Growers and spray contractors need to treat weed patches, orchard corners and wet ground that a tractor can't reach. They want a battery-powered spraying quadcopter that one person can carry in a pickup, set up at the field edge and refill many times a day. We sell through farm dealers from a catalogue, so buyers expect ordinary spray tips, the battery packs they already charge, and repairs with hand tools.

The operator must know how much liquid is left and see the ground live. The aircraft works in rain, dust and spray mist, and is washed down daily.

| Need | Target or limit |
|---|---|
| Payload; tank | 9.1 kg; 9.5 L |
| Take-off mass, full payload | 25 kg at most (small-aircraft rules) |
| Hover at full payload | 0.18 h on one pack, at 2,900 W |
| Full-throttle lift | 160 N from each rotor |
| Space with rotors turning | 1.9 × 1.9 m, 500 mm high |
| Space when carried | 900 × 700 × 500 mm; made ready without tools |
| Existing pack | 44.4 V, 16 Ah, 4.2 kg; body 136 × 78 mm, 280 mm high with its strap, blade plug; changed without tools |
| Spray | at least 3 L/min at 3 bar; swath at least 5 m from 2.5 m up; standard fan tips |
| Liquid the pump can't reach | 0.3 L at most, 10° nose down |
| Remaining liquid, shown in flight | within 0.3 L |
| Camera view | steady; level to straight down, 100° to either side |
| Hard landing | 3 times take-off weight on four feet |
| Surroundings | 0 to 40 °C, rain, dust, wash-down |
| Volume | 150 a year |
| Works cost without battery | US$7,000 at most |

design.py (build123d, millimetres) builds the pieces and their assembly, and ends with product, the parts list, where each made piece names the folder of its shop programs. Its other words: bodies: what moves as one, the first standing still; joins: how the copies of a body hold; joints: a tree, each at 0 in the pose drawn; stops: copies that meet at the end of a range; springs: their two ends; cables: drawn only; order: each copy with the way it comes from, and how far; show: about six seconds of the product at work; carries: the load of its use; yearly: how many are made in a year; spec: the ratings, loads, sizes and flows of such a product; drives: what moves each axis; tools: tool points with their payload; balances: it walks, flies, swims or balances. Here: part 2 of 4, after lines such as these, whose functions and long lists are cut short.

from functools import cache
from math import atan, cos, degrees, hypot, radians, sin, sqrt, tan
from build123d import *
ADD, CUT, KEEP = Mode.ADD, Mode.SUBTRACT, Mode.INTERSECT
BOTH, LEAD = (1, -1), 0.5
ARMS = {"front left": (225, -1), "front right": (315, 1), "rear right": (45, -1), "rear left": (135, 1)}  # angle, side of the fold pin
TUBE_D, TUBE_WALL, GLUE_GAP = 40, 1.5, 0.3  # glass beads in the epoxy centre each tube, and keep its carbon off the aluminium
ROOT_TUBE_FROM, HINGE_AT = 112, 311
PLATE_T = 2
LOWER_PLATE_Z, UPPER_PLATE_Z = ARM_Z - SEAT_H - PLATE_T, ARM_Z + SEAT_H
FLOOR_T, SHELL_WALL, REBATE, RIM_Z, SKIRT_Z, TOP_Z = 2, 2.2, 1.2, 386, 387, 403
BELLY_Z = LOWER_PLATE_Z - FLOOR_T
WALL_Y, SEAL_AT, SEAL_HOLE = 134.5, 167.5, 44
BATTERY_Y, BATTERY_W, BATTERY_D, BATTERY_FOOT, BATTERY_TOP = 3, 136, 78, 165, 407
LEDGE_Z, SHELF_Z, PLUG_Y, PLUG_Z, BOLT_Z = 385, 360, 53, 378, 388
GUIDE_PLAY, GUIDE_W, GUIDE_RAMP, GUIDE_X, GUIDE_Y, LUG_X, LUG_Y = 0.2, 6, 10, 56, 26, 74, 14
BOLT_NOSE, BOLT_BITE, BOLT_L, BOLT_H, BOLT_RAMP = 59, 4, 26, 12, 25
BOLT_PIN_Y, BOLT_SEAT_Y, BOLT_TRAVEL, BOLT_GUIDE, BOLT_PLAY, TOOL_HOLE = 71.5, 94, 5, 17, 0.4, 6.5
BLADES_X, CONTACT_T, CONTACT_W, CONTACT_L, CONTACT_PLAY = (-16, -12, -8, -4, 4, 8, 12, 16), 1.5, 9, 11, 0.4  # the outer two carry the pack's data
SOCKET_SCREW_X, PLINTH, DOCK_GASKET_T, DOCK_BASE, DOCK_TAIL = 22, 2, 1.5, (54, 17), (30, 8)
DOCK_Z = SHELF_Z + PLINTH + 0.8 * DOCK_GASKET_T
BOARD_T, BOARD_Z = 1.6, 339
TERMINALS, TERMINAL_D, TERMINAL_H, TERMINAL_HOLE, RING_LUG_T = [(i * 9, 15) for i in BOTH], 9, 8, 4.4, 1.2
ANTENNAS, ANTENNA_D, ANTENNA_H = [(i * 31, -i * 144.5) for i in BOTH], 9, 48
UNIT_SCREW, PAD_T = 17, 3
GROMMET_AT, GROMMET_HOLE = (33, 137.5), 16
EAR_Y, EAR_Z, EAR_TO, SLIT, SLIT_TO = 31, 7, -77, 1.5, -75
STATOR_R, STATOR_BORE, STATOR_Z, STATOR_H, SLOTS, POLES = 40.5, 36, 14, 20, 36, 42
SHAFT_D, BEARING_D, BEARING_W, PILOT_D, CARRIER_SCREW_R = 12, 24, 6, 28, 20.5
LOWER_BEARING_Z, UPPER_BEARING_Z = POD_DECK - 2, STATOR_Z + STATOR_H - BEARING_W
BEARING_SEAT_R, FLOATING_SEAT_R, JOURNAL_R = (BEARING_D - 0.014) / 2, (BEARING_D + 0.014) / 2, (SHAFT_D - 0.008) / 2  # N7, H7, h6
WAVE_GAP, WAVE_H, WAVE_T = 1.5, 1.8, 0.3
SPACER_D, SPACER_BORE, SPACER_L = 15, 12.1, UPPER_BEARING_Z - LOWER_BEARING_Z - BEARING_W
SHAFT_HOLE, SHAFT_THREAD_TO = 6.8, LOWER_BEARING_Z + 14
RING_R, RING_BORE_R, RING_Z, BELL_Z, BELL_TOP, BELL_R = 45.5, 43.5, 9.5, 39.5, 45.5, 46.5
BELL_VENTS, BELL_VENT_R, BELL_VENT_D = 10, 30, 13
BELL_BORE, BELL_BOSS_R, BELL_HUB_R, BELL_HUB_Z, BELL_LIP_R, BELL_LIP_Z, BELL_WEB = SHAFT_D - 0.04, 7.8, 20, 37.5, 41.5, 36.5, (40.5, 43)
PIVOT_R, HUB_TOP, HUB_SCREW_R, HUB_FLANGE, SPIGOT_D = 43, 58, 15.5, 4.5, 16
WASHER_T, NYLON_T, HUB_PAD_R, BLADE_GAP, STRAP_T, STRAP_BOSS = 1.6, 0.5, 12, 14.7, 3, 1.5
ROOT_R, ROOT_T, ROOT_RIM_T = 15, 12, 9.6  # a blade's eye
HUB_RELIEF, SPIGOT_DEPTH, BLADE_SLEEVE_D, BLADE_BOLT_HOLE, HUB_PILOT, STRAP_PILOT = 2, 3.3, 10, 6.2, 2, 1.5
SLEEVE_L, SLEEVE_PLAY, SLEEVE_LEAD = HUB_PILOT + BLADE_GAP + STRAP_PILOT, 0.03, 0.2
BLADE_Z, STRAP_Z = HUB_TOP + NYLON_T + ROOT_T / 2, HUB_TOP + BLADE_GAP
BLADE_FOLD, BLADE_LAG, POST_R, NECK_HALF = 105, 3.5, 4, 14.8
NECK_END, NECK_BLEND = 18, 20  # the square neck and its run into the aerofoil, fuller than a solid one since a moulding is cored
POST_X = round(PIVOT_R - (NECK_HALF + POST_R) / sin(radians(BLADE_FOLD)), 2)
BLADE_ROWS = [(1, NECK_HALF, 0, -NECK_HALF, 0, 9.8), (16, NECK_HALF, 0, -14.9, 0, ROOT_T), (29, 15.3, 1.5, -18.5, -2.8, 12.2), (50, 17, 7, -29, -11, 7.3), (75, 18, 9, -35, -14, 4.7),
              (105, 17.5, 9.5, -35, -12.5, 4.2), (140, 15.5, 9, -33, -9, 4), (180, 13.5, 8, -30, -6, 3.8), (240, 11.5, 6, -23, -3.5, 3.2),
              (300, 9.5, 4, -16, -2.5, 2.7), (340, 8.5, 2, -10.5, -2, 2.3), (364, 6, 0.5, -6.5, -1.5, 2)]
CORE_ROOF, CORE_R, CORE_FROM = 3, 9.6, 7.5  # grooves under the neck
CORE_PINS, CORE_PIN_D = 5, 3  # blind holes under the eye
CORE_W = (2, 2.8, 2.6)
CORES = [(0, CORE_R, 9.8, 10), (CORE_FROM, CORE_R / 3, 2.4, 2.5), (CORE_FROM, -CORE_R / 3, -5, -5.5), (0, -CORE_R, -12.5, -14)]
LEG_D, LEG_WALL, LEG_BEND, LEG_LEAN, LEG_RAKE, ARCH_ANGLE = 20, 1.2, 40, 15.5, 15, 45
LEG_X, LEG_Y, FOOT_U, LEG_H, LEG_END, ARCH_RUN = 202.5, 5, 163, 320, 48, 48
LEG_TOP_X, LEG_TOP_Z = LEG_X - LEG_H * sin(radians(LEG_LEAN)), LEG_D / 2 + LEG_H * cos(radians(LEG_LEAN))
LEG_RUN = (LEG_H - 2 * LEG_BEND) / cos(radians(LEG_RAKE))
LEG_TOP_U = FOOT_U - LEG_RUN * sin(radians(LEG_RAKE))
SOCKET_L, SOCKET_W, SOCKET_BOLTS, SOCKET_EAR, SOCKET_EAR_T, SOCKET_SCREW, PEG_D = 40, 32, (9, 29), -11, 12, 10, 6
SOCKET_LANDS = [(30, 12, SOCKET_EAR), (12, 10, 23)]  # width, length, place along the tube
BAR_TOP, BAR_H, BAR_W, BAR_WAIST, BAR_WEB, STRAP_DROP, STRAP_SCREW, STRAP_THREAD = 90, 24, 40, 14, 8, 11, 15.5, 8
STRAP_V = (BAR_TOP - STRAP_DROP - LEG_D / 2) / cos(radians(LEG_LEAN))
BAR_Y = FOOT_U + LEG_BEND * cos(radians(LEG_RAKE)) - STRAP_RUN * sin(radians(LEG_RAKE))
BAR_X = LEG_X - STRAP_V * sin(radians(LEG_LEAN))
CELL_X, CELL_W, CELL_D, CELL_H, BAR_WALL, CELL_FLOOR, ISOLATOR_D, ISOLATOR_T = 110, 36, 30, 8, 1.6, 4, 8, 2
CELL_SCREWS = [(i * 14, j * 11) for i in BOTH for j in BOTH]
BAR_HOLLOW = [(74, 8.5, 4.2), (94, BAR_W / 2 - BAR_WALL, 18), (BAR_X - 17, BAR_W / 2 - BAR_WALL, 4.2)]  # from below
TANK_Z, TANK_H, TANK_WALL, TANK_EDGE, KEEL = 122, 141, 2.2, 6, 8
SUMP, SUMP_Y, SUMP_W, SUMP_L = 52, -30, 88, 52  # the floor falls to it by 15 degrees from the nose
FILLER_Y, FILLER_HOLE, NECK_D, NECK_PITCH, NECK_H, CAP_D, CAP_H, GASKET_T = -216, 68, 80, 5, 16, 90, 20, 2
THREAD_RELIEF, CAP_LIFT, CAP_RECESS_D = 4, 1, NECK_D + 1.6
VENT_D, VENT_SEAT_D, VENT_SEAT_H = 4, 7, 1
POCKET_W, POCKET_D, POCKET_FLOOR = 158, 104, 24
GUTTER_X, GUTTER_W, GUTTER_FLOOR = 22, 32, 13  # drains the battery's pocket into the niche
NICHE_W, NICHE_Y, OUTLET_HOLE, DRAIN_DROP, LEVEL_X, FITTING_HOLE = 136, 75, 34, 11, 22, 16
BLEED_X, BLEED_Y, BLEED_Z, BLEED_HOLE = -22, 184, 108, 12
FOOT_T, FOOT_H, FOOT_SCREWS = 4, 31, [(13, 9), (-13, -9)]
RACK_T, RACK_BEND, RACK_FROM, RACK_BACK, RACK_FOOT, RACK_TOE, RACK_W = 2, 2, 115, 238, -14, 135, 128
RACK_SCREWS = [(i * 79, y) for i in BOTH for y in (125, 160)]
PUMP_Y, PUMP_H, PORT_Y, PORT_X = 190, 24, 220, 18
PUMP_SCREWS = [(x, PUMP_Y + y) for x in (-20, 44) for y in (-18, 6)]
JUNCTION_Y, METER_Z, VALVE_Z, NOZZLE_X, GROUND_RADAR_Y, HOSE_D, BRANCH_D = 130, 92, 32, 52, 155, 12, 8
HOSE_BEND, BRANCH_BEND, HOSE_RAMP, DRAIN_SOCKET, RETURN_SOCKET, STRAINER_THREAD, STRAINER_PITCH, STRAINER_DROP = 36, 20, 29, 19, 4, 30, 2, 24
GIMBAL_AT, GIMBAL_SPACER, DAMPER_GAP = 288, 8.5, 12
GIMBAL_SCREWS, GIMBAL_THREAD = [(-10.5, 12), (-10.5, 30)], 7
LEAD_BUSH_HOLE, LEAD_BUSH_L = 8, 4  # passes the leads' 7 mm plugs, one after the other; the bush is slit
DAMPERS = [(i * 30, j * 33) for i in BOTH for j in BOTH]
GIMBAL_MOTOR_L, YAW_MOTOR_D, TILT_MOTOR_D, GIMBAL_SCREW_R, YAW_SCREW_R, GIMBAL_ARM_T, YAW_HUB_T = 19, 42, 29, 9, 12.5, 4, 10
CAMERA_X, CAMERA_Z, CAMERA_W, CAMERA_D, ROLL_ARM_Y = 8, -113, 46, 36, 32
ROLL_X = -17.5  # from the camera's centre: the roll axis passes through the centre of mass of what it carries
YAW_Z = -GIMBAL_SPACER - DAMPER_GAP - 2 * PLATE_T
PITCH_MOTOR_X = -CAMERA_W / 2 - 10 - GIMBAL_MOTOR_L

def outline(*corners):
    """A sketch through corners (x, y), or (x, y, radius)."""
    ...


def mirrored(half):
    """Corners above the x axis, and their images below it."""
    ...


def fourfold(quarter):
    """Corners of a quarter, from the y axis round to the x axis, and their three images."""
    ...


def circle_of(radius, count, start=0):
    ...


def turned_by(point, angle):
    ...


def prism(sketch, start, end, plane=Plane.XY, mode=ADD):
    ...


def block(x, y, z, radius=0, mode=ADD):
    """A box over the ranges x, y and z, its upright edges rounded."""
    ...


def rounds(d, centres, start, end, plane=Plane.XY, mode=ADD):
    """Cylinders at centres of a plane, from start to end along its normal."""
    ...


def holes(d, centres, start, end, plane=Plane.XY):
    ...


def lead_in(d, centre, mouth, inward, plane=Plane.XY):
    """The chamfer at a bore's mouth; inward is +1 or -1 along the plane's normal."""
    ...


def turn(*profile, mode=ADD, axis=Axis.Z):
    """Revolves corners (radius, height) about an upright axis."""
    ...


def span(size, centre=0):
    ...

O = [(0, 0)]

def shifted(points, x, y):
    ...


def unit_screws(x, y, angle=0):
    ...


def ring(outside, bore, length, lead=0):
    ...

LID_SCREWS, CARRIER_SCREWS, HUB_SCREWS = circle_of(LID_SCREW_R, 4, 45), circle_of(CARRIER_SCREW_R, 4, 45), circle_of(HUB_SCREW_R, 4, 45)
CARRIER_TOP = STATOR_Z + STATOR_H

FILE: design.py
def make_wave_washer():
    """Under the upper bearing's sliding outer ring: it preloads both bearings the way the thrust pulls"""
    def section(angle):
        z = (WAVE_H - WAVE_T) * (1 - cos(radians(3 * angle))) / 2
        return Rot(0, 0, angle) * (Plane.XZ * outline((10.3, z), (11.9, z), (11.9, z + WAVE_T), (10.3, z + WAVE_T)))

    with BuildPart() as washer:
        for start in (0, 180):
            loft([section(start + angle) for angle in range(0, 181, 15)], ruled=True)
    return washer.part


def make_bearing_spacer():
    return ring(SPACER_D, SPACER_BORE, SPACER_L)


SHAFT_PROFILE = [(JOURNAL_R - 0.4, LOWER_BEARING_Z + 0.3), (JOURNAL_R, LOWER_BEARING_Z + 0.7), (JOURNAL_R, BELL_TOP), (SPIGOT_D / 2 - 0.02, BELL_TOP),
                 (SPIGOT_D / 2 - 0.02, BELL_TOP + 2.5), (SPIGOT_D / 2 - 0.52, BELL_TOP + 3)]


@cache
def make_shaft():
    """Its head centres the propeller hub; the thread-locked screw in its foot takes the thrust, but no torque."""
    with BuildPart() as shaft:
        turn(*SHAFT_PROFILE, (SHAFT_HOLE / 2, BELL_TOP + 3), (SHAFT_HOLE / 2, SHAFT_THREAD_TO), (4, SHAFT_THREAD_TO), (4, LOWER_BEARING_Z + 0.3))
    return shaft.part


@cache
def make_bell():
    """The rotor's cap: it carries the magnet ring and takes the propeller hub on four M4 screws, PCD 31."""
    lip, (under, over) = RING_BORE_R - 0.03, BELL_WEB
    with BuildPart() as bell:
        turn((BELL_BORE / 2, CARRIER_TOP), (BELL_BOSS_R, CARRIER_TOP), (BELL_BOSS_R, BELL_HUB_Z), (BELL_HUB_R, BELL_HUB_Z), (BELL_HUB_R, under), (BELL_LIP_R, under), (BELL_LIP_R, BELL_LIP_Z), (lip, BELL_LIP_Z),
             (lip, BELL_Z), (BELL_R, BELL_Z), (BELL_R, BELL_TOP), (BELL_LIP_R, BELL_TOP), (BELL_LIP_R, over), (BELL_HUB_R, over), (BELL_HUB_R, BELL_TOP), (BELL_BORE / 2, BELL_TOP))
        holes(BELL_VENT_D, circle_of(BELL_VENT_R, BELL_VENTS), 30, BELL_TOP)
        holes(4, HUB_SCREWS, 30, BELL_TOP)
        lead_in(BELL_BORE, (0, 0), BELL_TOP, -1)
    return bell.part


@cache
def make_stator():
    with BuildPart() as stator:
        rounds(52, O, 0, STATOR_H)
        with BuildSketch():
            with PolarLocations(0, SLOTS):
                add(outline(*mirrored([(25, 1.1), (39, 1.1), (39, 2.7), (STATOR_R - 0.1, 2.7)])))
        extrude(amount=STATOR_H)
        with BuildSketch(Plane.XY.offset(-3)):  # the coils
            with PolarLocations(0, SLOTS):
                add(outline(*mirrored([(27, 1.9), (38.5, 2.9)])))
        extrude(amount=STATOR_H + 6)
        holes(STATOR_BORE, O, 0, STATOR_H)
    return stator.part


@cache
def make_magnet_ring():
    with BuildPart() as magnets:
        turn((RING_BORE_R, RING_Z), (RING_R, RING_Z), (RING_R, BELL_Z), (RING_BORE_R, BELL_Z))
        with BuildSketch(Plane.XY.offset(STATOR_Z)):
            with PolarLocations(STATOR_R + 2.1, POLES):
                Rectangle(3, 5)
        extrude(amount=STATOR_H)
    return magnets.part


def make_speed_controller():
    with BuildPart() as controller:
        block((-26, 36), (-19, 19), (0, 13), 6)
    return controller.part


# ---------------------------------------------------------------- propeller

PIVOTS = [(i * PIVOT_R, 0) for i in BOTH]


def dumbbell(end, waist, middle=0):
    with BuildSketch() as sketch:
        Rectangle(2 * PIVOT_R, waist)
        with Locations(*PIVOTS):
            Circle(end / 2)
        if middle:
            Circle(middle / 2)
        fillet([v for v in sketch.vertices() if abs(abs(v.Y) - waist / 2) < 0.01], 3.2)
    return sketch.sketch


@cache
def make_hub():
    with BuildPart() as hub:
        prism(dumbbell(2 * HUB_PAD_R, 12, 42), BELL_TOP, BELL_TOP + HUB_FLANGE)
        prism(dumbbell(2 * HUB_PAD_R, 12, 19), BELL_TOP + HUB_FLANGE, HUB_TOP)
        for i in BOTH:
            block(span(40, i * 45), (-20, 20), (BELL_TOP, BELL_TOP + HUB_RELIEF), mode=CUT)
        rounds(2 * POST_R, [(i * POST_X, 0) for i in BOTH], HUB_TOP, STRAP_Z)
        holes(SPIGOT_D, O, BELL_TOP, BELL_TOP + SPIGOT_DEPTH)
        lead_in(SPIGOT_D, (0, 0), BELL_TOP, 1)
        holes(9, O, BELL_TOP, HUB_TOP)
        holes(4.5, HUB_SCREWS, BELL_TOP, HUB_TOP)
        holes(6, PIVOTS, BELL_TOP, HUB_TOP)
        holes(BLADE_SLEEVE_D, PIVOTS, HUB_TOP - HUB_PILOT, HUB_TOP)
    return hub.part


@cache
def make_strap():
    with BuildPart() as strap:
        prism(dumbbell(2 * HUB_PAD_R + 2, 13), 0, STRAP_T)
        prism(dumbbell(14, 5), STRAP_T, STRAP_T + STRAP_BOSS)
        holes(BLADE_BOLT_HOLE, PIVOTS, 0, STRAP_T + STRAP_BOSS)
        holes(BLADE_SLEEVE_D, PIVOTS, 0, STRAP_PILOT)
    return strap.part


def make_blade_sleeve():
    """Piloted in hub and strap, it takes the blade's pull off the bolt, and bears the bolt's 7 kN at 150 MPa"""
    return ring(BLADE_SLEEVE_D - SLEEVE_PLAY, BLADE_BOLT_HOLE, SLEEVE_L, SLEEVE_LEAD)


def aerofoil(row, hand):
    """Upper and lower curve of a blade's section, each from the leading to the trailing edge."""
    x, y0, z0, y1, z1, thick = row
    nose, chord = Vector(x, hand * y0, z0), Vector(0, hand * (y1 - y0), z1 - z0)
    faired = min(max(x - NECK_END, 0) / NECK_BLEND, 1)
    camber = 0.04 * chord.length * faired
    # Share of the chord; share of the thickness in the neck, and in the aerofoil
    shares = [(0, 0, 0), (0.02, 0.54, 0.42), (0.08, 0.89, 0.74), (0.3, 1, 1), (0.6, 1, 0.8), (0.85, 0.95, 0.48), (0.97, 0.6, 0.26), (1, 0, 0)]
    shape = [(t, neck + (foil - neck) * faired) for t, neck, foil in shares]
    return [Edge.make_spline([nose + chord * t + Vector(0, 0, camber * 4 * t * (1 - t) + side * h * thick / 2) for t, h in shape], parameters=[0, 0.05, 0.13, 0.35, 0.62, 0.84, 0.95, 1]) for side in BOTH]


def blade_root():
    """The eye of a blade, drafted from its middle plane; outside the hub's pad its faces slope into the neck, so that no step crosses it."""
    upper = [(0, ROOT_T / 2), (HUB_PAD_R, ROOT_T / 2), (ROOT_R - ROOT_RIM_T / 2 * tan(radians(1)), ROOT_RIM_T / 2)]
    with BuildPart() as root:
        turn(*[(r, -z) for r, z in upper], (ROOT_R, 0), *upper[::-1])
    return root.part


def blade_bore(reach=ROOT_T):
    r = BLADE_SLEEVE_D / 2 + 0.07
    with BuildPart() as bore:
        turn((0, -reach), (r + 0.015 * reach, -reach), (r, 0), (r + 0.015 * reach, reach), (0, reach))
    return bore.part


def blade_cores(hand):
    """Pins core the eye, and leave its bore tied to its rim. Grooves run with the load along the neck, where they spread and fade."""
    def section(x, y, width, roof):
        return Wire.make_polygon([(x, hand * y + i * (width / 2 + depth * tan(radians(1))), roof - depth) for i, depth in ((-1, 0), (1, 0), (1, ROOT_T), (-1, ROOT_T))])

    def skin(row, side, y):
        return min((aerofoil(row, 1)[side] @ (k / 200) for k in range(201)), key=lambda p: abs(p.Y - y)).Z

    eye, step = ROOT_T / 2 - CORE_ROOF, 180 / (CORE_PINS + 1)
    with BuildPart() as cores:
        with BuildSketch(Plane.XY.offset(eye)):
            with PolarLocations(CORE_R, CORE_PINS, 90 + step, CORE_PINS * step):
                Circle(CORE_PIN_D / 2)
        extrude(amount=-ROOT_T, taper=-1)
        for start, *ys in CORES:
            neck = [(row[0], y, width, round(skin(row, 0, y) - CORE_ROOF, 1)) for row, y, width in zip(BLADE_ROWS[1:], ys, CORE_W)]
            end = (BLADE_ROWS[4][0], ys[-1], CORE_W[-1], round(skin(BLADE_ROWS[4], 1, ys[-1]) - 0.8, 1))
            add(Solid.make_loft([section(*at) for at in ((start, ys[0], CORE_W[0], eye), *neck, end)], ruled=True))
    return cores.part


@cache
def make_blade(hand=1):
    """A blade that turns anticlockwise, seen from above; hand = -1 gives the other."""
    with BuildPart() as blade:
        add(Solid.make_loft([Wire(aerofoil(row, hand)) for row in BLADE_ROWS]))
        add(blade_root())
        add(blade_bore(), mode=CUT)
        add(blade_cores(hand), mode=CUT)
    return blade.part


def make_clockwise_blade():
    return make_blade(-1)


# ---------------------------------------------------------------- legs

def leg_run():
    """Lengths and bend angles along a hoop, from one end to the other."""
    middle = 2 * (FOOT_U - 2 * LEG_BEND * sin(radians(ARCH_ANGLE)) - ARCH_RUN * cos(radians(ARCH_ANGLE)))
    half = [(LEG_TOP_U - LEG_END, 90 - LEG_RAKE), (LEG_RUN, 90 + LEG_RAKE + ARCH_ANGLE), (ARCH_RUN, -ARCH_ANGLE)]
    return [*half, (middle, -ARCH_ANGLE), (ARCH_RUN, half[1][1]), (LEG_RUN, half[0][1]), (half[0][0], 0)]


def pipe(start, heading, run, radius, outside, bore):
    """A bent tube in the XY plane; a positive angle turns to the right."""
    with BuildPart() as tube:
        with BuildLine() as path:
            at, way = Vector(start), Vector(heading)
            for length, angle in run:
                at = Line(at, at + way * length) @ 1
                if angle:
                    arc = JernArc(at, way, radius, -angle)
                    at, way = arc @ 1, arc % 1
        with BuildSketch(Plane(Vector(start), z_dir=Vector(heading))):
            Circle(outside / 2)
            Circle(bore / 2, mode=CUT)
        sweep(path=path.line)
    return tube.part


@cache
def make_leg():
    with BuildPart() as leg:
        add(pipe((LEG_END, LEG_H), (1, 0), leg_run(), LEG_BEND, LEG_D, LEG_D - 2 * LEG_WALL))
        level = Plane((0, LEG_H, 0), x_dir=(1, 0, 0), z_dir=(0, -sin(radians(LEG_LEAN)), cos(radians(LEG_LEAN))))
        holes(4.1, [(i * (LEG_END + y), 0) for i in BOTH for y in SOCKET_BOLTS], -LEG_D, LEG_D, level)
        holes(PEG_D + 0.2, [(i * BAR_Y, STRAP_V) for i in BOTH], 0, LEG_D)  # for the straps' pegs
    return leg.part


@cache
def make_leg_socket():
    """Two cross bolts key a leg's end and draw the slit shut on it. Two lands bear on the lower plate through the belly panel; y runs along the tube."""
    top, w, bore = BELLY_Z - LEG_TOP_Z, SOCKET_W / 2, LEG_D + 0.1
    with BuildPart() as socket:
        prism(outline((-w, top), (-w, -14, 9), (w, -14, 9), (w, top)), -SOCKET_L, 4, Plane.XZ)
        block((-w, w), (SOCKET_EAR - 7, 0), (top - SOCKET_EAR_T, top), 3)
        for width, length, along in SOCKET_LANDS:
            block(span(width), span(length, along), (top, top + FLOOR_T), 3)
        block((-w, w), (SOCKET_L - 10, SOCKET_L), (top - 1.5, top), mode=CUT)  # this and the next clear screws of the frame
        holes(9, [(i * w, 17 + j * LEG_Y) for i in BOTH for j in BOTH], top - 1, top)
        holes(bore, O, 0, SOCKET_L, Plane.ZX)
        lead_in(bore, (0, 0), SOCKET_L, -1, Plane.ZX)
        block(span(SLIT), (-4, SOCKET_L), (-14, 0), mode=CUT)
        holes(4.5, [(i * SOCKET_SCREW, SOCKET_EAR) for i in BOTH], -14, top + FLOOR_T)
        holes(4.2, [(y, 0) for y in SOCKET_BOLTS], -w, w, Plane.YZ)
    return socket.part


def saddle(side):
    """Where a leg passes the front crossbar, in the bar's coordinates: z up the leg, x outward."""
    lean, rake = radians(LEG_LEAN), radians(LEG_RAKE)
    return Plane((side * BAR_X, 0, -STRAP_DROP), x_dir=(side * cos(lean), 0, sin(lean)), z_dir=(-side * sin(lean) * cos(rake), sin(rake), cos(lean) * cos(rake)))


@cache
def make_crossbar():
    """Ties the legs together and carries two load cells, whose seats tilt a quarter of a degree under a full tank; its top is z = 0."""
    end, inner, seat = BAR_X + 10, BAR_W / 2 - BAR_WALL, CELL_W / 2 + 0.2 + BAR_WALL
    with BuildPart() as bar:
        prism(outline(*fourfold([(68, BAR_WAIST / 2, 40), (93, BAR_W / 2, 20), (end, BAR_W / 2)])), -BAR_H, 0)
        under = [(end, 0), (end, -BAR_H), (124, -BAR_H, 60), (88, -18, 30), (66, -BAR_WEB, 30)]
        prism(outline(*under, *[(-c[0], *c[1:]) for c in under[::-1]]), -BAR_W, BAR_W, Plane.XZ, KEEP)
        for i in BOTH:
            face = Plane(saddle(i).origin, x_dir=saddle(i).y_dir, z_dir=saddle(i).x_dir)
            prism(outline(*fourfold([(40, 40)])), -1, 30, face, CUT)
            holes(LEG_D, O, -30, 30, saddle(i))
            holes(3, [(j * STRAP_SCREW, 0) for j in BOTH], -1 - STRAP_THREAD, 0, face)
            block(span(CELL_W + 0.4, i * CELL_X), span(CELL_D + 0.4), (1 - CELL_H, 0), 2.1, CUT)
            prism(outline(*mirrored([(i * x, y, r) for x, y, r in BAR_HOLLOW])), -BAR_H, 1 - CELL_H - CELL_FLOOR, mode=CUT)
            block(sorted((i * (CELL_X + seat), i * BAR_HOLLOW[-1][0])), (-inner, inner), (-BAR_H, -BAR_WALL), 4.2, CUT)
            block(span(12, i * (CELL_X - seat - 7)), (-9.5, 9.5), (-BAR_H, -BAR_WALL), 4.2, CUT)
            block(span(CELL_W - 2, i * CELL_X), (-7.5, 7.5), (-BAR_H, 0), 4.2, CUT)  # passes the foot's screw and the cell's plug
            holes(2.5, shifted(CELL_SCREWS, i * CELL_X, 0), -BAR_H, 0)
    return bar.part


@cache
def make_leg_strap():
    with BuildPart() as strap:
        rounds(LEG_D + 6, O, -5, 5)
        block((0, 5), span(BAR_W), (-5, 5), 1)
        block((-LEG_D, 0), span(BAR_W), (-5, 5), mode=CUT)
        holes(LEG_D, O, -5, 5)
        rounds(PEG_D, O, LEG_D / 2 - 2.5, LEG_D / 2 + 1, Plane.YZ)  # sets the bar's height
        holes(3.2, [(j * STRAP_SCREW, 0) for j in BOTH], 0, 5, Plane.YZ)
        holes(6, [(j * STRAP_SCREW, 0) for j in BOTH], 5, 15, Plane.YZ)
    return strap.part


def make_load_cell():
    with BuildPart() as cell:
        block(span(CELL_W), span(CELL_D), (0, CELL_H), 2)
        block((-10, 10), (-8, 8), (CELL_H - 2, CELL_H), 3, CUT)
        holes(ISOLATOR_D, O, 0, CELL_H)
        holes(2.8, CELL_SCREWS, 0, CELL_H)
        holes(5, CELL_SCREWS, CELL_H - 2, CELL_H)
    return cell.part


def make_isolator():
    """One above and one below a cell's web let the tank's foot tilt and shift; their sleeves meet, and take the screw's pull"""
    t, r, half = ISOLATOR_T, ISOLATOR_D / 2, CELL_H / 2 - 1
    with BuildPart() as isolator:
        turn((2.1, -half), (r, -half), (r, 0), (r + 2, 0), (r + 2, t), (2.1, t))
    return isolator.part


# ---------------------------------------------------------------- tank and spray unit

CHIN = ((0, 221, 0), (1, 221, 0), (0, 240, 62))
TANK_FEET = [(i * CELL_X, j * BAR_Y) for i in BOTH for j in BOTH]
FOOT_NUTS = [p for foot in TANK_FEET for p in shifted(FOOT_SCREWS, *foot)]


def cut_gem(faces, inside):
    """What lies TANK_EDGE or more behind faces, each given by three points; all have their image in x."""
    gem = Solid.make_box(800, 800, 800, Plane((-400, -400, -300)))
    for i in BOTH:
        for face in faces:
            a, b, c = (Vector(i * x, y, z) for x, y, z in face)
            normal = (b - a).cross(c - a).normalized()
            normal *= 1 if normal.dot(Vector(inside) - a) > 0 else -1
            if i > 0 or abs(normal.X) > 0.01:
                gem = gem.split(Plane(a + normal * TANK_EDGE, z_dir=normal), Keep.TOP)
    return gem

@cache
def tank_body(wall=0):
    """The tank's outside, or the room within a wall."""
    level = lambda z: ((0, 0, z), (1, 0, z), (0, 1, z))
    front = lambda face: [(x, -y, z) for x, y, z in face]
    sides = [((141, 0, 0), (141, 1, 0), (113, 0, 125)), ((113, 0, 125), (113, 1, 125), (90, 0, TANK_H)), level(0), level(TANK_H)]
    ends = [CHIN, ((0, 240, 62), (1, 240, 62), (0, 189, TANK_H)), ((141, 207, 0), (128, 221, 0), (108, 240, 62)), ((127, 224, 62), (112, 240, 62), (90, 189, TANK_H))]
    cheek = ((63, -240, 62), (62, -189, TANK_H), (26, -264, TANK_H))
    grown = 2 * TANK_EDGE
    with BuildPart() as core:
        add(cut_gem(sides + ends + [front(face) for face in ends], (0, 0, 70)))
        add(cut_gem([cheek, front(CHIN), level(TANK_H), level(40), ((0, -170, 0), (1, -170, 0), (0, -170, 1))], (0, -210, 100)))
        falls = [((0, y, -KEEL), (1, y, -KEEL), (0, SUMP_Y + j * SUMP_L / 2, -SUMP)) for j, y in ((-1, -218), (1, NICHE_Y))]
        add(cut_gem([((88, 0, 0), (88, 1, 0), (86, 0, -KEEL)), ((86, 0, -KEEL), (86, 1, -KEEL), (SUMP_W / 2, 0, -SUMP)), front(CHIN), *falls, level(-SUMP), level(20)], (0, 0, 0)))
        x, y, d = POCKET_W / 2, BATTERY_Y - LEG_Y, POCKET_D / 2
        walls = [((x - 2, 0, POCKET_FLOOR), (x - 2, 1, POCKET_FLOOR), (x, 0, TANK_H)), *[((0, y + j * (d - 2), POCKET_FLOOR), (1, y + j * (d - 2), POCKET_FLOOR), (0, y + j * d, TANK_H)) for j in BOTH]]
        add(cut_gem([*walls, level(POCKET_FLOOR), level(200)], (0, y, 100)).offset_3d(None, grown), mode=CUT)  # the battery's pocket
        block(span(NICHE_W + grown), (NICHE_Y - TANK_EDGE, 300), (-50, 200), 14, CUT)
        w = GUTTER_W / 2 + TANK_EDGE
        prism(outline((GUTTER_FLOOR - TANK_EDGE, GUTTER_X - w, 10), (200, GUTTER_X - w - 2), (200, GUTTER_X + w + 2), (GUTTER_FLOOR - TANK_EDGE, GUTTER_X + w, 10)), 0, NICHE_Y, Plane.ZX, CUT)
        offset(amount=TANK_EDGE - wall, kind=Kind.ARC)
    return core.part


@cache
def make_tank():
    with BuildPart() as tank:
        add(tank_body())
        add(tank_body(TANK_WALL), mode=CUT)
        holes(FILLER_HOLE, [(0, FILLER_Y)], TANK_H - 8, TANK_H)
        holes(6, RACK_SCREWS, TANK_H - 6, TANK_H)
        holes(6, FOOT_NUTS, 0, 6)
        holes(OUTLET_HOLE, [(-PORT_X, SUMP_Y)], -SUMP, TANK_WALL - SUMP)
        holes(FITTING_HOLE, [(LEVEL_X, SUMP_Y)], -SUMP, TANK_WALL - SUMP)
        holes(BLEED_HOLE, [(BLEED_Z, BLEED_X)], NICHE_Y - 8, NICHE_Y, Plane.ZX)
    return tank.part


NECK_PROFILE = [(FILLER_HOLE / 2 - 0.5, -TANK_WALL), (FILLER_HOLE / 2, 0.5 - TANK_WALL), (FILLER_HOLE / 2, 0), (NECK_D / 2 - 3.2, 0), (NECK_D / 2 - 3.2, THREAD_RELIEF),
                (NECK_D / 2, THREAD_RELIEF), (NECK_D / 2, NECK_H - 1.5), (NECK_D / 2 - 1.5, NECK_H)]
NECK_BORE = [(34, NECK_H), (34, NECK_H - 2), (31, NECK_H - 2), (31, -TANK_WALL)]


@cache
def make_filler_neck():
    with BuildPart() as neck:
        turn(*NECK_PROFILE, *NECK_BORE)
    return neck.part


CAP_ROOF = NECK_H + GASKET_T - 0.3


@cache
def make_cap():
    """It comes off in two and a half turns. Its rim stands just above the tank; the hole in its roof takes the vent valve."""
    top, recess = CAP_LIFT + CAP_H, CAP_ROOF - THREAD_RELIEF
    with BuildPart() as cap:
        turn((NECK_D / 2, THREAD_RELIEF), (CAP_RECESS_D / 2, THREAD_RELIEF), (CAP_RECESS_D / 2, CAP_LIFT), (CAP_D / 2, CAP_LIFT), (CAP_D / 2, top - 1), (CAP_D / 2 - 1, top), (VENT_SEAT_D / 2, top), (VENT_SEAT_D / 2, top - VENT_SEAT_H),
             (VENT_D / 2, top - VENT_SEAT_H), (VENT_D / 2, CAP_ROOF), (CAP_RECESS_D / 2, CAP_ROOF), (CAP_RECESS_D / 2, recess), (NECK_D / 2, recess))
    return cap.part


def make_vent_valve():
    """A duckbill, drawn open: it lets 8 L/min of air in at 1 kPa, and no liquid out"""
    top, neck = CAP_LIFT + CAP_H, VENT_D / 2 + 0.15
    with BuildPart() as valve:
        turn((1.25, top), (VENT_SEAT_D / 2 - 0.1, top), (VENT_SEAT_D / 2 - 0.1, top - VENT_SEAT_H), (neck, top - VENT_SEAT_H), (neck, CAP_ROOF), (neck + 0.5, CAP_ROOF), (1.7, CAP_ROOF - 7), (1.25, CAP_ROOF - 7))
    return valve.part


def make_cap_gasket():
    return ring(NECK_D + 1.2, 66, GASKET_T)


def make_fill_screen():
    with BuildPart() as screen:
        turn((0, -45), (22, -45), (30.5, 0), (33.7, 0), (33.7, 1.8), (29.5, 1.8), (21.3, -44.2), (0, -44.2))
        holes(3, O + circle_of(8, 6) + circle_of(16, 12), -45, -44)
    return screen.part


@cache
def make_tank_foot():
    with BuildPart() as foot:
        block((-22, 22), (-14, 14), (-FOOT_T, 0), 3)
        turn((0, -FOOT_T), (11.5, -FOOT_T), (10.5, -20), (5.5, -FOOT_H), (0, -FOOT_H))
        for plane, reach in ((Plane.XZ, 20), (Plane.YZ, 13)):
            prism(outline((-reach, -FOOT_T), (reach, -FOOT_T), (reach * 0.7, -19), (5, 3 - FOOT_H), (-5, 3 - FOOT_H), (-reach * 0.7, -19)), -1.5, 1.5, plane)
        holes(4.5, FOOT_SCREWS, -FOOT_T, 0)
        holes(7.6, FOOT_SCREWS, -0.6, 0)
        holes(5, O, -FOOT_H, 8 - FOOT_H)
    return foot.part


RACK_TOP = TANK_H + 0.5


@cache
def make_pump_rack():
    """One bent plate that hangs in the tank's niche: the pump above, meter and valve on its back, nozzles and radar below."""
    t, r = RACK_T, RACK_BEND
    with BuildPart() as rack:
        prism(outline((RACK_FROM, RACK_TOP + t), (RACK_BACK + t, RACK_TOP + t, r + t), (RACK_BACK + t, RACK_FOOT - t, r + t), (RACK_TOE, RACK_FOOT - t), (RACK_TOE, RACK_FOOT),
                      (RACK_BACK, RACK_FOOT, r), (RACK_BACK, RACK_TOP, r), (RACK_FROM, RACK_TOP)), *span(RACK_W), Plane.YZ)
        for i in BOTH:
            prism(outline((i * RACK_W / 2, RACK_FROM), (i * 88, RACK_FROM, 6), (i * 88, 172, 6), (i * RACK_W / 2, 200)), RACK_TOP, RACK_TOP + t)
        block((-12, 12), span(16, JUNCTION_Y), (RACK_TOP, RACK_TOP + t), 4, CUT)
        holes(3.4, unit_screws(0, JUNCTION_Y), RACK_TOP, RACK_TOP + t)
        holes(4.5, RACK_SCREWS + PUMP_SCREWS, RACK_TOP, RACK_TOP + t)
        holes(21, [(i * PORT_X, PORT_Y) for i in BOTH], RACK_TOP, RACK_TOP + t)
        holes(14, [(BLEED_X, BLEED_Y)], RACK_TOP, RACK_TOP + t)
        block((-8, 34), (166, 204), (RACK_TOP, RACK_TOP + t), 8, CUT)
        holes(3.4, [(z, PORT_X + i * 9) for z in (METER_Z, VALVE_Z) for i in BOTH], RACK_BACK, RACK_BACK + t, Plane.ZX)
        prism(outline((2, -52, 8), (126, -52, 8), (126, 0, 8), (2, 0, 8)), RACK_BACK, RACK_BACK + t, Plane.ZX, CUT)
        prism(outline((2, 36, 6), (126, 36, 6), (126, 52, 6), (2, 52, 6)), RACK_BACK, RACK_BACK + t, Plane.ZX, CUT)
        holes(12.5, [(i * NOZZLE_X, PORT_Y) for i in BOTH], RACK_FOOT - t, RACK_FOOT)
        holes(3.4, unit_screws(0, GROUND_RADAR_Y), RACK_FOOT - t, RACK_FOOT)
        holes(14, [(0, GROUND_RADAR_Y)], RACK_FOOT - t, RACK_FOOT)
        block((-27, 27), (176, 226), (RACK_FOOT - t, RACK_FOOT), 8, CUT)
        for i in BOTH:
            block(span(38, i * 48), (123, 163), (RACK_TOP, RACK_TOP + t), 8, CUT)
    return rack.part


def make_pump():
    """Head, motor and fluted end cap along x; it stands on z = 0 with its two 12 mm push-in ports downward.
    A third port returns air, and the relief valve's flow, to the tank."""
    with BuildPart() as pump:
        block((-30, 30), (-24, 41), (0, 2 * PUMP_H), 6)
        block((30, 50), (-24, 12), (0, 10), 3)
        rounds(42, [(0, PUMP_H)], 30, 100, Plane.YZ)
        rounds(36, [(0, PUMP_H)], 100, 130, Plane.YZ)
        holes(7, shifted(circle_of(19, 8), 0, PUMP_H), 104, 130, Plane.YZ)
        ports = [(i * PORT_X, PORT_Y - PUMP_Y) for i in BOTH]
        rounds(19, ports, -14, 0)
        holes(HOSE_D, ports, -14, -2)
        holes(8, ports, -2, 16)
        holes(8, [(PORT_Y - PUMP_Y, 14)], -PORT_X, PORT_X, Plane.YZ)
        bleed = [(BLEED_X, BLEED_Y - PUMP_Y)]
        rounds(13, bleed, -14, 0)
        holes(BRANCH_D, bleed, -14, -2)
        holes(5, bleed, -2, 16)
        holes(4, shifted(PUMP_SCREWS, 0, -PUMP_Y), 0, 8)
    return pump.part


def make_flowmeter():
    with BuildPart() as meter:
        block((-15, 15), (-12, RACK_BACK - PORT_Y), (-11, 11), 3)
        rounds(19, O, -22, 22)
        holes(8, O, -22, 22)
        for i in BOTH:
            holes(HOSE_D, O, *sorted((i * 11, i * 22)))
        holes(3, [(0, i * 9) for i in BOTH], RACK_BACK - PORT_Y - 8, RACK_BACK - PORT_Y, Plane.ZX)
    return meter.part


def make_valve():
    """One 12 mm inlet on top, an 8 mm outlet on each side, and the coil in front."""
    with BuildPart() as valve:
        block((-14, 14), (-12, RACK_BACK - PORT_Y), (-10, 10), 3)
        rounds(19, O, 0, 22)
        rounds(24, O, -44, -12, Plane.ZX)
        holes(8, O, -3, 22)
        holes(HOSE_D, O, 11, 22)
        holes(5, O, -14, 14, Plane.YZ)
        for i in BOTH:
            holes(BRANCH_D, O, *sorted((i * 6, i * 14)), Plane.YZ)
        holes(3, [(0, i * 9) for i in BOTH], RACK_BACK - PORT_Y - 8, RACK_BACK - PORT_Y, Plane.ZX)
    return valve.part


def make_nozzle():
    """Bulkhead body with a drip valve and a bayonet cap for standard fan tips; its shoulder is z = 0."""
    with BuildPart() as nozzle:
        turn((2.5, -14), (1, -16), (1, -42), (5, -42), (5, -38), (11, -38), (11, -26), (7, -26), (7, -6), (9, -6), (9, 0), (6, 0), (6, 14), (4, 14), (4, 4), (2.5, 4))
        rounds(15, [(-14, 0)], 5, 22, Plane.ZX)
    return nozzle.part


def make_tank_outlet():
    """The strainer's head, welded in flush with the sump's floor; its flange is z = 0"""
    r = OUTLET_HOLE / 2
    with BuildPart() as outlet:
        turn((0, -STRAINER_DROP), (r + 1, -STRAINER_DROP), (r + 1, -3), (r + 4, -3), (r + 4, 0), (r, 0), (r, TANK_WALL), (0, TANK_WALL))
        rounds(17, [(-DRAIN_DROP, 0)], 0, DRAIN_SOCKET + 11, Plane.ZX)
        holes(STRAINER_THREAD - 2, O, -STRAINER_DROP, TANK_WALL)
        holes(STRAINER_THREAD, O, -STRAINER_DROP, 8 - STRAINER_DROP)
        holes(8, [(-DRAIN_DROP, 0)], 0, DRAIN_SOCKET, Plane.ZX)
        holes(HOSE_D, [(-DRAIN_DROP, 0)], DRAIN_SOCKET, DRAIN_SOCKET + 11, Plane.ZX)
    return outlet.part


def make_strainer():
    r, foot = STRAINER_THREAD / 2, -STRAINER_DROP
    with BuildPart() as strainer:
        turn((0, foot - 6), (r + 4, foot - 6), (r + 4, foot), (r, foot), (r, foot + 7), (11, foot + 7), (11, -3), (r - 1.05, -3), (r - 1.05, TANK_WALL), (12.5, TANK_WALL), (12.5, 30), (0, 30),
             (0, 28.5), (11, 28.5), (11, 0), (9, -2), (9, foot + 7), (0, foot + 7))
        holes(6, circle_of(r + 5, 8), foot - 6, foot)
        for plane in (Plane.XZ, Plane.YZ):
            holes(9, [(0, -DRAIN_DROP)], -r, r, plane)
            holes(10, [(0, TANK_WALL + 5.5), (0, 21)], -r, r, plane)
    return strainer.part


def make_return_fitting():
    with BuildPart() as fitting:
        turn((2.5, -TANK_WALL), (BLEED_HOLE / 2, -TANK_WALL), (BLEED_HOLE / 2, 0), (9, 0), (9, 3), (7, 3), (7, RETURN_SOCKET + 10), (BRANCH_D / 2, RETURN_SOCKET + 10), (BRANCH_D / 2, RETURN_SOCKET), (2.5, RETURN_SOCKET))
    return fitting.part


def make_level_sensor():
    with BuildPart() as sensor:
        turn((0, -28), (7, -28), (7, -12), (3, -12), (3, -TANK_WALL), (8, -TANK_WALL), (8, 0), (11.5, 0), (11.5, 3), (6, 3), (6, 10), (0, 10))
    return sensor.part


def make_suction_hose():
    """From under the sump it climbs through the niche to the pump."""
    level, reach, rise = 16, PORT_Y - SUMP_Y - DRAIN_SOCKET - HOSE_BEND, RACK_TOP + RACK_T - 2 + SUMP + DRAIN_DROP - HOSE_BEND
    ramp = (reach - level) / cos(radians(HOSE_RAMP))
    return pipe((0, 0), (1, 0), [(level, -HOSE_RAMP), (ramp, HOSE_RAMP - 90), (rise - ramp * sin(radians(HOSE_RAMP)), 0)], HOSE_BEND, HOSE_D, 8)


def make_return_hose():
    return pipe((0, 0), (1, 0), [(BLEED_Y - NICHE_Y - RETURN_SOCKET - BRANCH_BEND, -90), (RACK_TOP + RACK_T - 2 - BLEED_Z - BRANCH_BEND, 0)], BRANCH_BEND, BRANCH_D, 5)


def make_branch_hose(side):
    reach, drop = abs(side * NOZZLE_X - PORT_X) - 6, VALVE_Z - RACK_FOOT + RACK_T - 4
    return pipe((0, 0), (1, 0), [(reach - min(BRANCH_BEND, reach - 8), 90), (drop - min(BRANCH_BEND, reach - 8), 0)], min(BRANCH_BEND, reach - 8), BRANCH_D, 5)


# ---------------------------------------------------------------- gimbal

GIMBAL_MOTOR_SCREWS, YAW_SCREWS = circle_of(GIMBAL_SCREW_R, 3, 90), circle_of(YAW_SCREW_R, 4, 45)
GIMBAL_MOUNT = [turned_by((HINGE_AT + x - GIMBAL_AT, -y), ARMS["front left"][0]) for x, y in GIMBAL_SCREWS]


def gimbal_plate(screws, screw_d, centre_d):
    with BuildPart() as plate:
        x, y = DAMPERS[0]
        prism(outline(*fourfold([(x - 14, y - 6, 6), (x - 6, y + 8, 6), (x + 8, y + 8, 7.5), (x + 8, y - 8, 6), (x + 7, y - 20, 6)])), 0, PLATE_T)
        holes(8, DAMPERS, 0, PLATE_T)
        holes(centre_d, O, 0, PLATE_T)
        holes(screw_d, screws, 0, PLATE_T)
    return plate.part


def make_gimbal_top_plate():
    return gimbal_plate(GIMBAL_MOUNT, 3.4, 11)


def make_gimbal_lower_plate():
    return gimbal_plate(YAW_SCREWS, 2.9, 8)


def make_gimbal_spacer():
    """In the hinge's directions, about the yaw axis"""
    screws = [(HINGE_AT + x - GIMBAL_AT, -y) for x, y in GIMBAL_SCREWS]
    with BuildPart() as spacer:
        prism(outline((-9, 9, 4), (17, 9, 4), (17, -35, 4), (7, -35, 4), (-9, -10, 4)), -GIMBAL_SPACER, 0)
        holes(3.4, screws, -GIMBAL_SPACER, 0)
        rounds(10.6, O, -GIMBAL_SPACER - PLATE_T, -GIMBAL_SPACER)
        holes(LEAD_BUSH_HOLE, O, -GIMBAL_SPACER - PLATE_T, 0)
    return spacer.part


def make_damper():
    half = DAMPER_GAP / 2
    with BuildPart() as damper:
        side = [(2, half + PLATE_T + 1.5), (5.5, half + PLATE_T + 1.5), (5.5, half + PLATE_T), (4, half + PLATE_T), (4, half), (7, half), (7, half - 1.5), (5.5, half - 1.5), (9, 2, 2.5)]
        turn(*mirrored(side))
    return damper.part


def make_gimbal_stator(d, screws):
    with BuildPart() as stator:
        rounds(d, O, 0, 9)
        rounds(10, O, 9, GIMBAL_MOTOR_L - 1)
        holes(6, O, 0, GIMBAL_MOTOR_L)
        holes(2.5, screws, 0, 6)
    return stator.part


def make_gimbal_rotor(d):
    with BuildPart() as rotor:
        rounds(d, O, 9.3, GIMBAL_MOTOR_L)
        chamfer(rotor.edges().sort_by(Axis.Z)[-1], 1)
        holes(10.05, O, 0, GIMBAL_MOTOR_L - 1)
        holes(6, O, 0, GIMBAL_MOTOR_L)
        holes(2.5, GIMBAL_MOTOR_SCREWS, GIMBAL_MOTOR_L - 6, GIMBAL_MOTOR_L)
    return rotor.part


# Each motor's place: its base at the origin, its z toward its rotor. The pitch and roll motors are placed from the camera's centre.
YAW_MOTOR = Plane((0, 0, YAW_Z), x_dir=(1, 0, 0), z_dir=(0, 0, -1))
ROLL_MOTOR = Plane((ROLL_X, ROLL_ARM_Y + GIMBAL_ARM_T + GIMBAL_MOTOR_L, 0), x_dir=(1, 0, 0), z_dir=(0, -1, 0))
PITCH_MOTOR = Plane((PITCH_MOTOR_X, 0, 0), x_dir=(0, 1, 0), z_dir=(1, 0, 0))
CAMERA_SCREWS = [(i * 12, -12) for i in BOTH]


def motor_seat(motor, face, way, thick=GIMBAL_ARM_T):
    """Counterbored holes for a motor's screws, and the cable's hole, in an arm that lies on that face."""
    holes(2.8, GIMBAL_MOTOR_SCREWS, *sorted((face, face + way * thick)), motor)
    holes(5.4, GIMBAL_MOTOR_SCREWS, *sorted((face + way * 3, face + way * (thick + 2))), motor)
    holes(6, O, *sorted((face, face + way * (thick + 2))), motor)


@cache
def make_yaw_arm():
    t, top, back = GIMBAL_ARM_T, YAW_Z - GIMBAL_MOTOR_L, ROLL_MOTOR.origin.Y
    roll = Plane(Pos(CAMERA_X, 0, CAMERA_Z) * ROLL_MOTOR.location)
    with BuildPart() as arm:
        prism(outline((0, top), (back - 22, top, 10), (back + t, top - 27, 10), (back + t, CAMERA_Z), (back, CAMERA_Z), (back, top - 29, 5), (back - 24, top - t, 5), (0, top - t)), -30, 30, Plane.YZ)
        w, x = TILT_MOTOR_D / 2, CAMERA_X + ROLL_X
        prism(outline((-w - 2, 0), (w, 0), (w + 2, back - 22), (x + w + 6, back + t), (x - w, back + t), (x - w, back - 22)), CAMERA_Z, top, mode=KEEP)
        turn((0, top), (YAW_MOTOR_D / 2, top), (YAW_MOTOR_D / 2, top - YAW_HUB_T + 3), (YAW_MOTOR_D / 2 - 3, top - YAW_HUB_T), (YAW_MOTOR_D / 2 - 5, top - YAW_HUB_T), (YAW_MOTOR_D / 2 - 5, top - t), (0, top - t))
        block((-2.5, 6.5), (10, YAW_MOTOR_D / 2), (top - YAW_HUB_T, top - t), mode=CUT)
        rounds(TILT_MOTOR_D, O, -t, 0, roll)
        motor_seat(YAW_MOTOR, GIMBAL_MOTOR_L, 1)
        motor_seat(roll, 0, -1)
    return arm.part


@cache
def make_roll_arm():
    t, x, y = GIMBAL_ARM_T, PITCH_MOTOR_X, ROLL_ARM_Y
    with BuildPart() as arm:
        prism(outline((ROLL_X, y), (ROLL_X, y + t), (x - t, y + t, 22), (x - t, 0), (x, 0), (x, y, 22 - t)), -12, 12)
        rounds(TILT_MOTOR_D, O, GIMBAL_MOTOR_L, GIMBAL_MOTOR_L + t, ROLL_MOTOR)
        rounds(TILT_MOTOR_D, O, -t, 0, PITCH_MOTOR)
        motor_seat(ROLL_MOTOR, GIMBAL_MOTOR_L, 1)
        motor_seat(PITCH_MOTOR, 0, -1)
    return arm.part


@cache
def make_camera_bracket():
    x, y, t = -CAMERA_W / 2, CAMERA_D / 2, -CAMERA_W / 2 - PITCH_MOTOR_X - GIMBAL_MOTOR_L
    with BuildPart() as bracket:
        prism(outline((x - t, 0), (x, 0), (x, y), (-6, y), (-6, y + 3), (x - t, y + 3, 5)), -14.5, 14.5)
        block((x, -6), (y, y + 3), (-17, 17))
        rounds(TILT_MOTOR_D, O, GIMBAL_MOTOR_L, GIMBAL_MOTOR_L + t, PITCH_MOTOR)
        motor_seat(PITCH_MOTOR, GIMBAL_MOTOR_L, 1, t - 2)
        holes(2.8, CAMERA_SCREWS, y, y + 3, Plane.ZX)
    return bracket.part


def make_camera():
    with BuildPart() as camera:
        prism(outline(*fourfold([(CAMERA_W / 2, CAMERA_W / 2, 1.5)])), *span(CAMERA_D), Plane.ZX)
        rounds(22, O, -CAMERA_D / 2 - 7, -CAMERA_D / 2, Plane.ZX)
        rounds(17, O, -CAMERA_D / 2 - 16, -CAMERA_D / 2, Plane.ZX)
        holes(13, O, -CAMERA_D / 2 - 16, -CAMERA_D / 2 - 15, Plane.ZX)
        holes(2.5, CAMERA_SCREWS, CAMERA_D / 2 - 6, CAMERA_D / 2, Plane.ZX)
    return camera.part


# ---------------------------------------------------------------- bought units

def make_battery():
    with BuildPart() as case:
        block(span(BATTERY_W), span(BATTERY_D), (BATTERY_FOOT, LEDGE_Z), 3)
        chamfer(case.faces().sort_by(Axis.Z)[0].edges(), 2)
        block(span(BATTERY_W - 8), span(BATTERY_D - 8), (LEDGE_Z, LEDGE_Z + 8), 3)
    return case.part


def tapered(x, y, *levels, mode=ADD):
    """A contact blade, or its slot, through (height, growth all round) levels."""
    loft([Pos(x, y, z) * outline(*fourfold([(CONTACT_T / 2 + grow, CONTACT_W / 2 + grow)])) for z, grow in levels], ruled=True, mode=mode)


def make_battery_head():
    """The pack's black head: strap, catches, vents, button and lamps, with lugs at the sides and the blade plug behind."""
    w, d, top, back = BATTERY_W / 2 + 1, BATTERY_D / 2 + 0.5, BATTERY_TOP, PLUG_Y - BATTERY_Y
    with BuildPart() as head:
        block((-w, w), (-d, d), (LEDGE_Z, top), 3)
        chamfer(head.faces().sort_by(Axis.Z)[-1].edges(), 1)
        block((-LUG_X, LUG_X), (-LUG_Y, LUG_Y), (LEDGE_Z, LEDGE_Z + 12), 2)
        block(span(BATTERY_W - 8), span(BATTERY_D - 8), (LEDGE_Z, LEDGE_Z + 8), 3, CUT)
        ledge = BOLT_NOSE + BOLT_BITE - BATTERY_Y
        block((-25, 25), (d - 2, ledge), (LEDGE_Z, BOLT_Z - BOLT_PLAY))
        block((-25, 25), (d + 1, ledge), (PLUG_Z, BOLT_Z - BOLT_PLAY))
        for x in BLADES_X:
            tapered(x, back, (PLUG_Z - CONTACT_L, -0.5), (PLUG_Z - CONTACT_L + 1.5, 0), (PLUG_Z, 0))
        with BuildSketch(Plane((0, 0, top - 2), x_dir=(1, 0, 0), z_dir=(0, -1, 0))):
            Ellipse(w - 1.2, 40)
            Ellipse(w - 4.2, 37, mode=CUT)
            Rectangle(2 * w, 2 * w, align=(Align.CENTER, Align.MAX), mode=CUT)
        extrude(amount=6, both=True)
        for i in BOTH:
            block(span(24, i * 23), (18, 32), (top, top + 6), 2)
            block(span(16, i * 23), (17, 22), (top + 1.5, top + 4.5), mode=CUT)
            holes(5, [(top - 7, i * 57)], -d, 1 - d, Plane.ZX)
        for x in (-58, -54.5, -51):
            block(span(1.8, x), (-20, 14), (top - 1.5, top), mode=CUT)
        for k in range(-3, 4):
            block(span(2.2, 25 + 4.4 * k), span(2 * sqrt(16 ** 2 - (4.4 * k) ** 2), -12), (top - 1.5, top), mode=CUT)
        holes(8, [(-31, -16)], top - 1, top)
        holes(2.5, [(-31 + 5 * k, -27) for k in range(-2, 3)], top - 1, top)
        holes(3.5, [(i * 63, j * 30) for i in BOTH for j in BOTH], top - 1.5, top)
    return head.part


def make_dock_socket():
    """Each slot has a lead-in, sprung contacts and a drain; the leads are potted in the tail, which locates it in the shelf"""
    top, foot = PLUG_Z - DOCK_Z - 0.3, PLUG_Z - DOCK_Z - CONTACT_L - 0.8
    with BuildPart() as socket:
        block(span(DOCK_BASE[0]), span(DOCK_BASE[1]), (0, 2), 2)
        block((-26, 26), (-7.5, 7.5), (0, top), 2)
        block(span(DOCK_TAIL[0]), span(DOCK_TAIL[1]), (BOARD_Z + BOARD_T + TERMINAL_H - DOCK_Z, 0), 2)
        for x in BLADES_X:
            tapered(x, 0, (foot, CONTACT_PLAY), (top - 1.5, CONTACT_PLAY), (top, CONTACT_PLAY + 0.6), mode=CUT)
            block(span(CONTACT_T, x), (-8, 0), (foot, foot + 1.5), mode=CUT)
        holes(3, [(i * SOCKET_SCREW_X, 0) for i in BOTH], 0, 8)
    return socket.part


def make_ring_lug():
    """Crimped on one of the dock's two flexible leads"""
    with BuildPart() as lug:
        rounds(10, O, 0, RING_LUG_T)
        block((-3.5, 3.5), (-9, 0), (0, RING_LUG_T))
        rounds(7.5, [(3.75, 0)], -18, -8, Plane.ZX)
        holes(5.3, O, 0, RING_LUG_T)
    return lug.part


def make_terminal():
    """Stands wholly on its own pad of the power board"""
    with BuildPart() as terminal:
        turn((0, -3), (2.15, -3), (2.15, 0), (TERMINAL_D / 2, 0), (TERMINAL_D / 2, TERMINAL_H), (2.5, TERMINAL_H), (2.5, 0.5), (0, 0.5))
    return terminal.part


def make_antenna():
    """Upright in a bulge of the shell, outside the plates' edges"""
    with BuildPart() as antenna:
        turn((1.5, 0), (ANTENNA_D / 2, 0), (ANTENNA_D / 2, 12), (3, 16), (2.5, ANTENNA_H, 2), (0, ANTENNA_H), (0, 6), (1.5, 6))
    return antenna.part


def make_junction():
    """With the umbilical's round plug on its side"""
    with BuildPart() as junction:
        add(module(44, 24, 16))
        rounds(15, [(0, 8)], 22, 44, Plane.YZ)
    return junction.part


def make_blanking_plug():
    with BuildPart() as plug:
        turn((0, -1), (TOOL_HOLE / 2 + 1, -1), (TOOL_HOLE / 2 + 1, 0), (TOOL_HOLE / 2 + 0.1, 0), (TOOL_HOLE / 2 + 0.1, 3), (0, 3))
    return plug.part


def make_autopilot():
    with BuildPart() as autopilot:
        block(span(94.5), span(44.3), (0, 17.3), 3)
        block(span(38.4), span(38.4), (17.3, 39), 3)
    return autopilot.part


def make_autopilot_pad():
    with BuildPart() as pad:
        block(span(90), span(40), (0, PAD_T), 4)
    return pad.part


def module(width, depth, height):
    """A cased unit with two M3 holes in its underside."""
    with BuildPart() as unit:
        block(span(width), span(depth), (0, height), 3)
        holes(3, unit_screws(0, 0), 0, 6)
    return unit.part


def make_grommet():
    with BuildPart() as grommet:
        r = GROMMET_HOLE / 2
        turn((3, -1.5), (r + 1.5, -1.5), (r + 1.5, 0), (r, 0), (r, FLOOR_T), (r + 1.5, FLOOR_T), (r + 1.5, FLOOR_T + 1.5), (3, FLOOR_T + 1.5))
    return grommet.part


def make_root_seal():
    with BuildPart() as seal:
        turn(*mirrored([(TUBE_D / 2 - 0.25, 2.2), (SEAL_HOLE / 2 + 1.5, 2.2), (SEAL_HOLE / 2 + 1.5, SHELL_WALL / 2), (SEAL_HOLE / 2, SHELL_WALL / 2)]))
    return seal.part


# ---------------------------------------------------------------- standard parts

CAP_HEADS = {3: (5.5, 2.5), 4: (7, 3), 5: (8.5, 4), 6: (10, 5)}
BUTTON_HEADS = {2.5: (4.7, 1.4, 1.5), 3: (5.7, 1.65, 2), 4: (7.6, 2.2, 2.5), 5: (9.5, 2.75, 3), 8: (14, 4.4, 5)}
PAN_HEADS = {2.9: (5.5, 2.4)}
NUTS = {3: (5.5, 2.4, 4), 4: (7, 3.2, 5), 12: (18, 6, 6)}


def hexagon(across, start, end, mode=ADD):
    prism(outline(*circle_of(across / sqrt(3), 6)), start, end, mode=mode)


def make_cap_screw(d, length):
    head, key = CAP_HEADS[d]
    with BuildPart() as screw:
        turn((0, -length), (0.38 * d, -length), (d / 2, 0.12 * d - length), (d / 2, 0), (head / 2, 0), (head / 2, 0.9 * d), (head / 2 - 0.1 * d, d), (0, d))
        hexagon(key, 0.45 * d, d, CUT)
    return screw.part


def make_button_screw(d, length):
    head, height, key = BUTTON_HEADS[d]
    with BuildPart() as screw:
        turn((0, -length), (0.38 * d, -length), (d / 2, 0.12 * d - length), (d / 2, 0), (head / 2, 0), (head / 2, 0.15 * height), (0.42 * head, 0.55 * height), (0.23 * head, height), (0, height))
        hexagon(key, 0.4 * height, height, CUT)
    return screw.part


def make_tapping_screw(d, length):
    head, height = PAN_HEADS[d]
    with BuildPart() as screw:
        turn((0, -length), (0.1 * d, -length), (d / 2, 0.8 * d - length), (d / 2, 0), (head / 2, 0), (head / 2, 0.58 * height), (0.33 * head, height), (0, height))
        for size in ((d, 0.25 * d), (0.25 * d, d)):
            block(span(size[0]), span(size[1]), (0.5 * height, height), mode=CUT)
    return screw.part


def make_nut(d):
    across, height, total = NUTS[d]
    with BuildPart() as nut:
        hexagon(across, 0, height)
        rounds(0.93 * across, O, 0, total)
        holes(d, O, 0, total)
    return nut.part


def make_dowel(d, length):
    with BuildPart() as dowel:
        rounds(d, O, 0, length)
        chamfer(dowel.edges().filter_by(GeomType.CIRCLE), 0.1 * d)
    return dowel.part


def make_rivet_nut():
    with BuildPart() as nut:
        turn((0, -12), (3, -12), (3, 0), (3.6, 0), (3.6, 0.5), (2, 0.5), (2, -10.5), (0, -10.5))
    return nut.part


def make_insert():
    with BuildPart() as insert:
        turn((2, -6), (2.5, -6), (2.5, 0), (2, 0))
    return insert.part


def make_standoff():
    with BuildPart() as standoff:
        turn((1.5, 0), (2.1, 0), (2.1, BOARD_Z - LOWER_PLATE_Z), (1.5, BOARD_Z - LOWER_PLATE_Z))
    return standoff.part


# ---------------------------------------------------------------- layout: each copy's place and body, and the order of assembly

PLACES, BODIES, JOINS, JOINTS, STOPS, SPRINGS, DRIVES = {}, {"frame": []}, [], [], [], [], []
FLIP, UP, DOWN = Rot(180, 0, 0), (0, 0, 1), (0, 0, -1)


def place(piece, at=Location(), body="frame"):
    PLACES.setdefault(piece, []).append(at)
    name = f"{piece}-{len(PLACES[piece])}"
    BODIES.setdefault(body, []).append(name)
    return name


def where(copy):
    piece, _, number = copy.rpartition("-")
    return PLACES[piece][int(number) - 1]


def point(frame, x=0, y=0, z=0):
    return [round(v, 3) for v in (frame * Pos(x, y, z)).position]


def way(frame, x=0, y=0, z=1):
    return [round(v, 5) for v in (frame * Pos(x, y, z)).position - frame.position]


def put(copies, side=None, travel=40):
    copies = [copies] if isinstance(copies, str) else copies
    return {"put": copies, "from": list(side), "travel": travel} if side else {"put": copies}


def group(name, steps, side=None, travel=40):
    return [{"group": name, "steps": steps}, put("@" + name, side, travel)]


def drive_in(piece, frame, points, z=0, body="frame", below=False, travel=25):
    """Places screws, pins or nuts at points of a frame, and gives the step that puts them in along their axis."""
    copies = [place(piece, frame * Pos(x, y, z) * (FLIP if below else Location()), body) for x, y in points]
    return put(copies, way(where(copies[0])), travel)


def join(how, first, *others):
    JOINS.extend([other, first, how] for other in others)


def hinge(name, on, moves, frame, axis, **more):
    JOINTS.append({"name": name, "type": "hinge", "on": on, "moves": moves, "at": point(frame), "axis": axis, **more})

def lay_motor(name, at):
    """The outrunner, from its carrier up. Only the lower outer ring is pressed; the inner rings slide on the shaft, and its screw clamps them."""
    arm, rotor = f"{name} arm", f"{name} rotor"
    carrier, stator, wave = place("Stator carrier", at, arm), place("Stator", at * Pos(0, 0, STATOR_Z), arm), place("Wave washer", at * Pos(0, 0, UPPER_BEARING_Z - WAVE_GAP), arm)
    lower, upper = [[place("Bearing outer ring", at * Pos(0, 0, z), arm), place("Bearing inner ring", at * Pos(0, 0, z), rotor)] for z in (LOWER_BEARING_Z, UPPER_BEARING_Z)]
    spacer = place("Bearing spacer", at * Pos(0, 0, LOWER_BEARING_Z + BEARING_W), rotor)
    bell, shaft, magnets = (place(piece, at, rotor) for piece in ("Bell", "Rotor shaft", "Magnet ring"))
    join("glue", carrier, stator)
    join("press", carrier, lower[0])
    join("press", shaft, bell)
    join("glue", bell, magnets)
    hinge(rotor, arm, rotor, at, [0, 0, -ARMS[name][1]])
    DRIVES.append({"joint": rotor, "by": [stator, magnets], "rated": 3, "peak": 6, "speed": 4440 * 6})
    return [put(carrier), put(lower, DOWN), put(spacer, UP), put(wave, UP), put(upper, UP), put(stator, UP),
            *group(f"{name} bell", [put(bell), put(shaft, UP, 60), put(magnets, DOWN, 50)], UP, 60),
            drive_in("Washer M8", at, O, LOWER_BEARING_Z, rotor, True), drive_in("Button screw M8x12", at, O, LOWER_BEARING_Z - WASHER_T, rotor, True)]
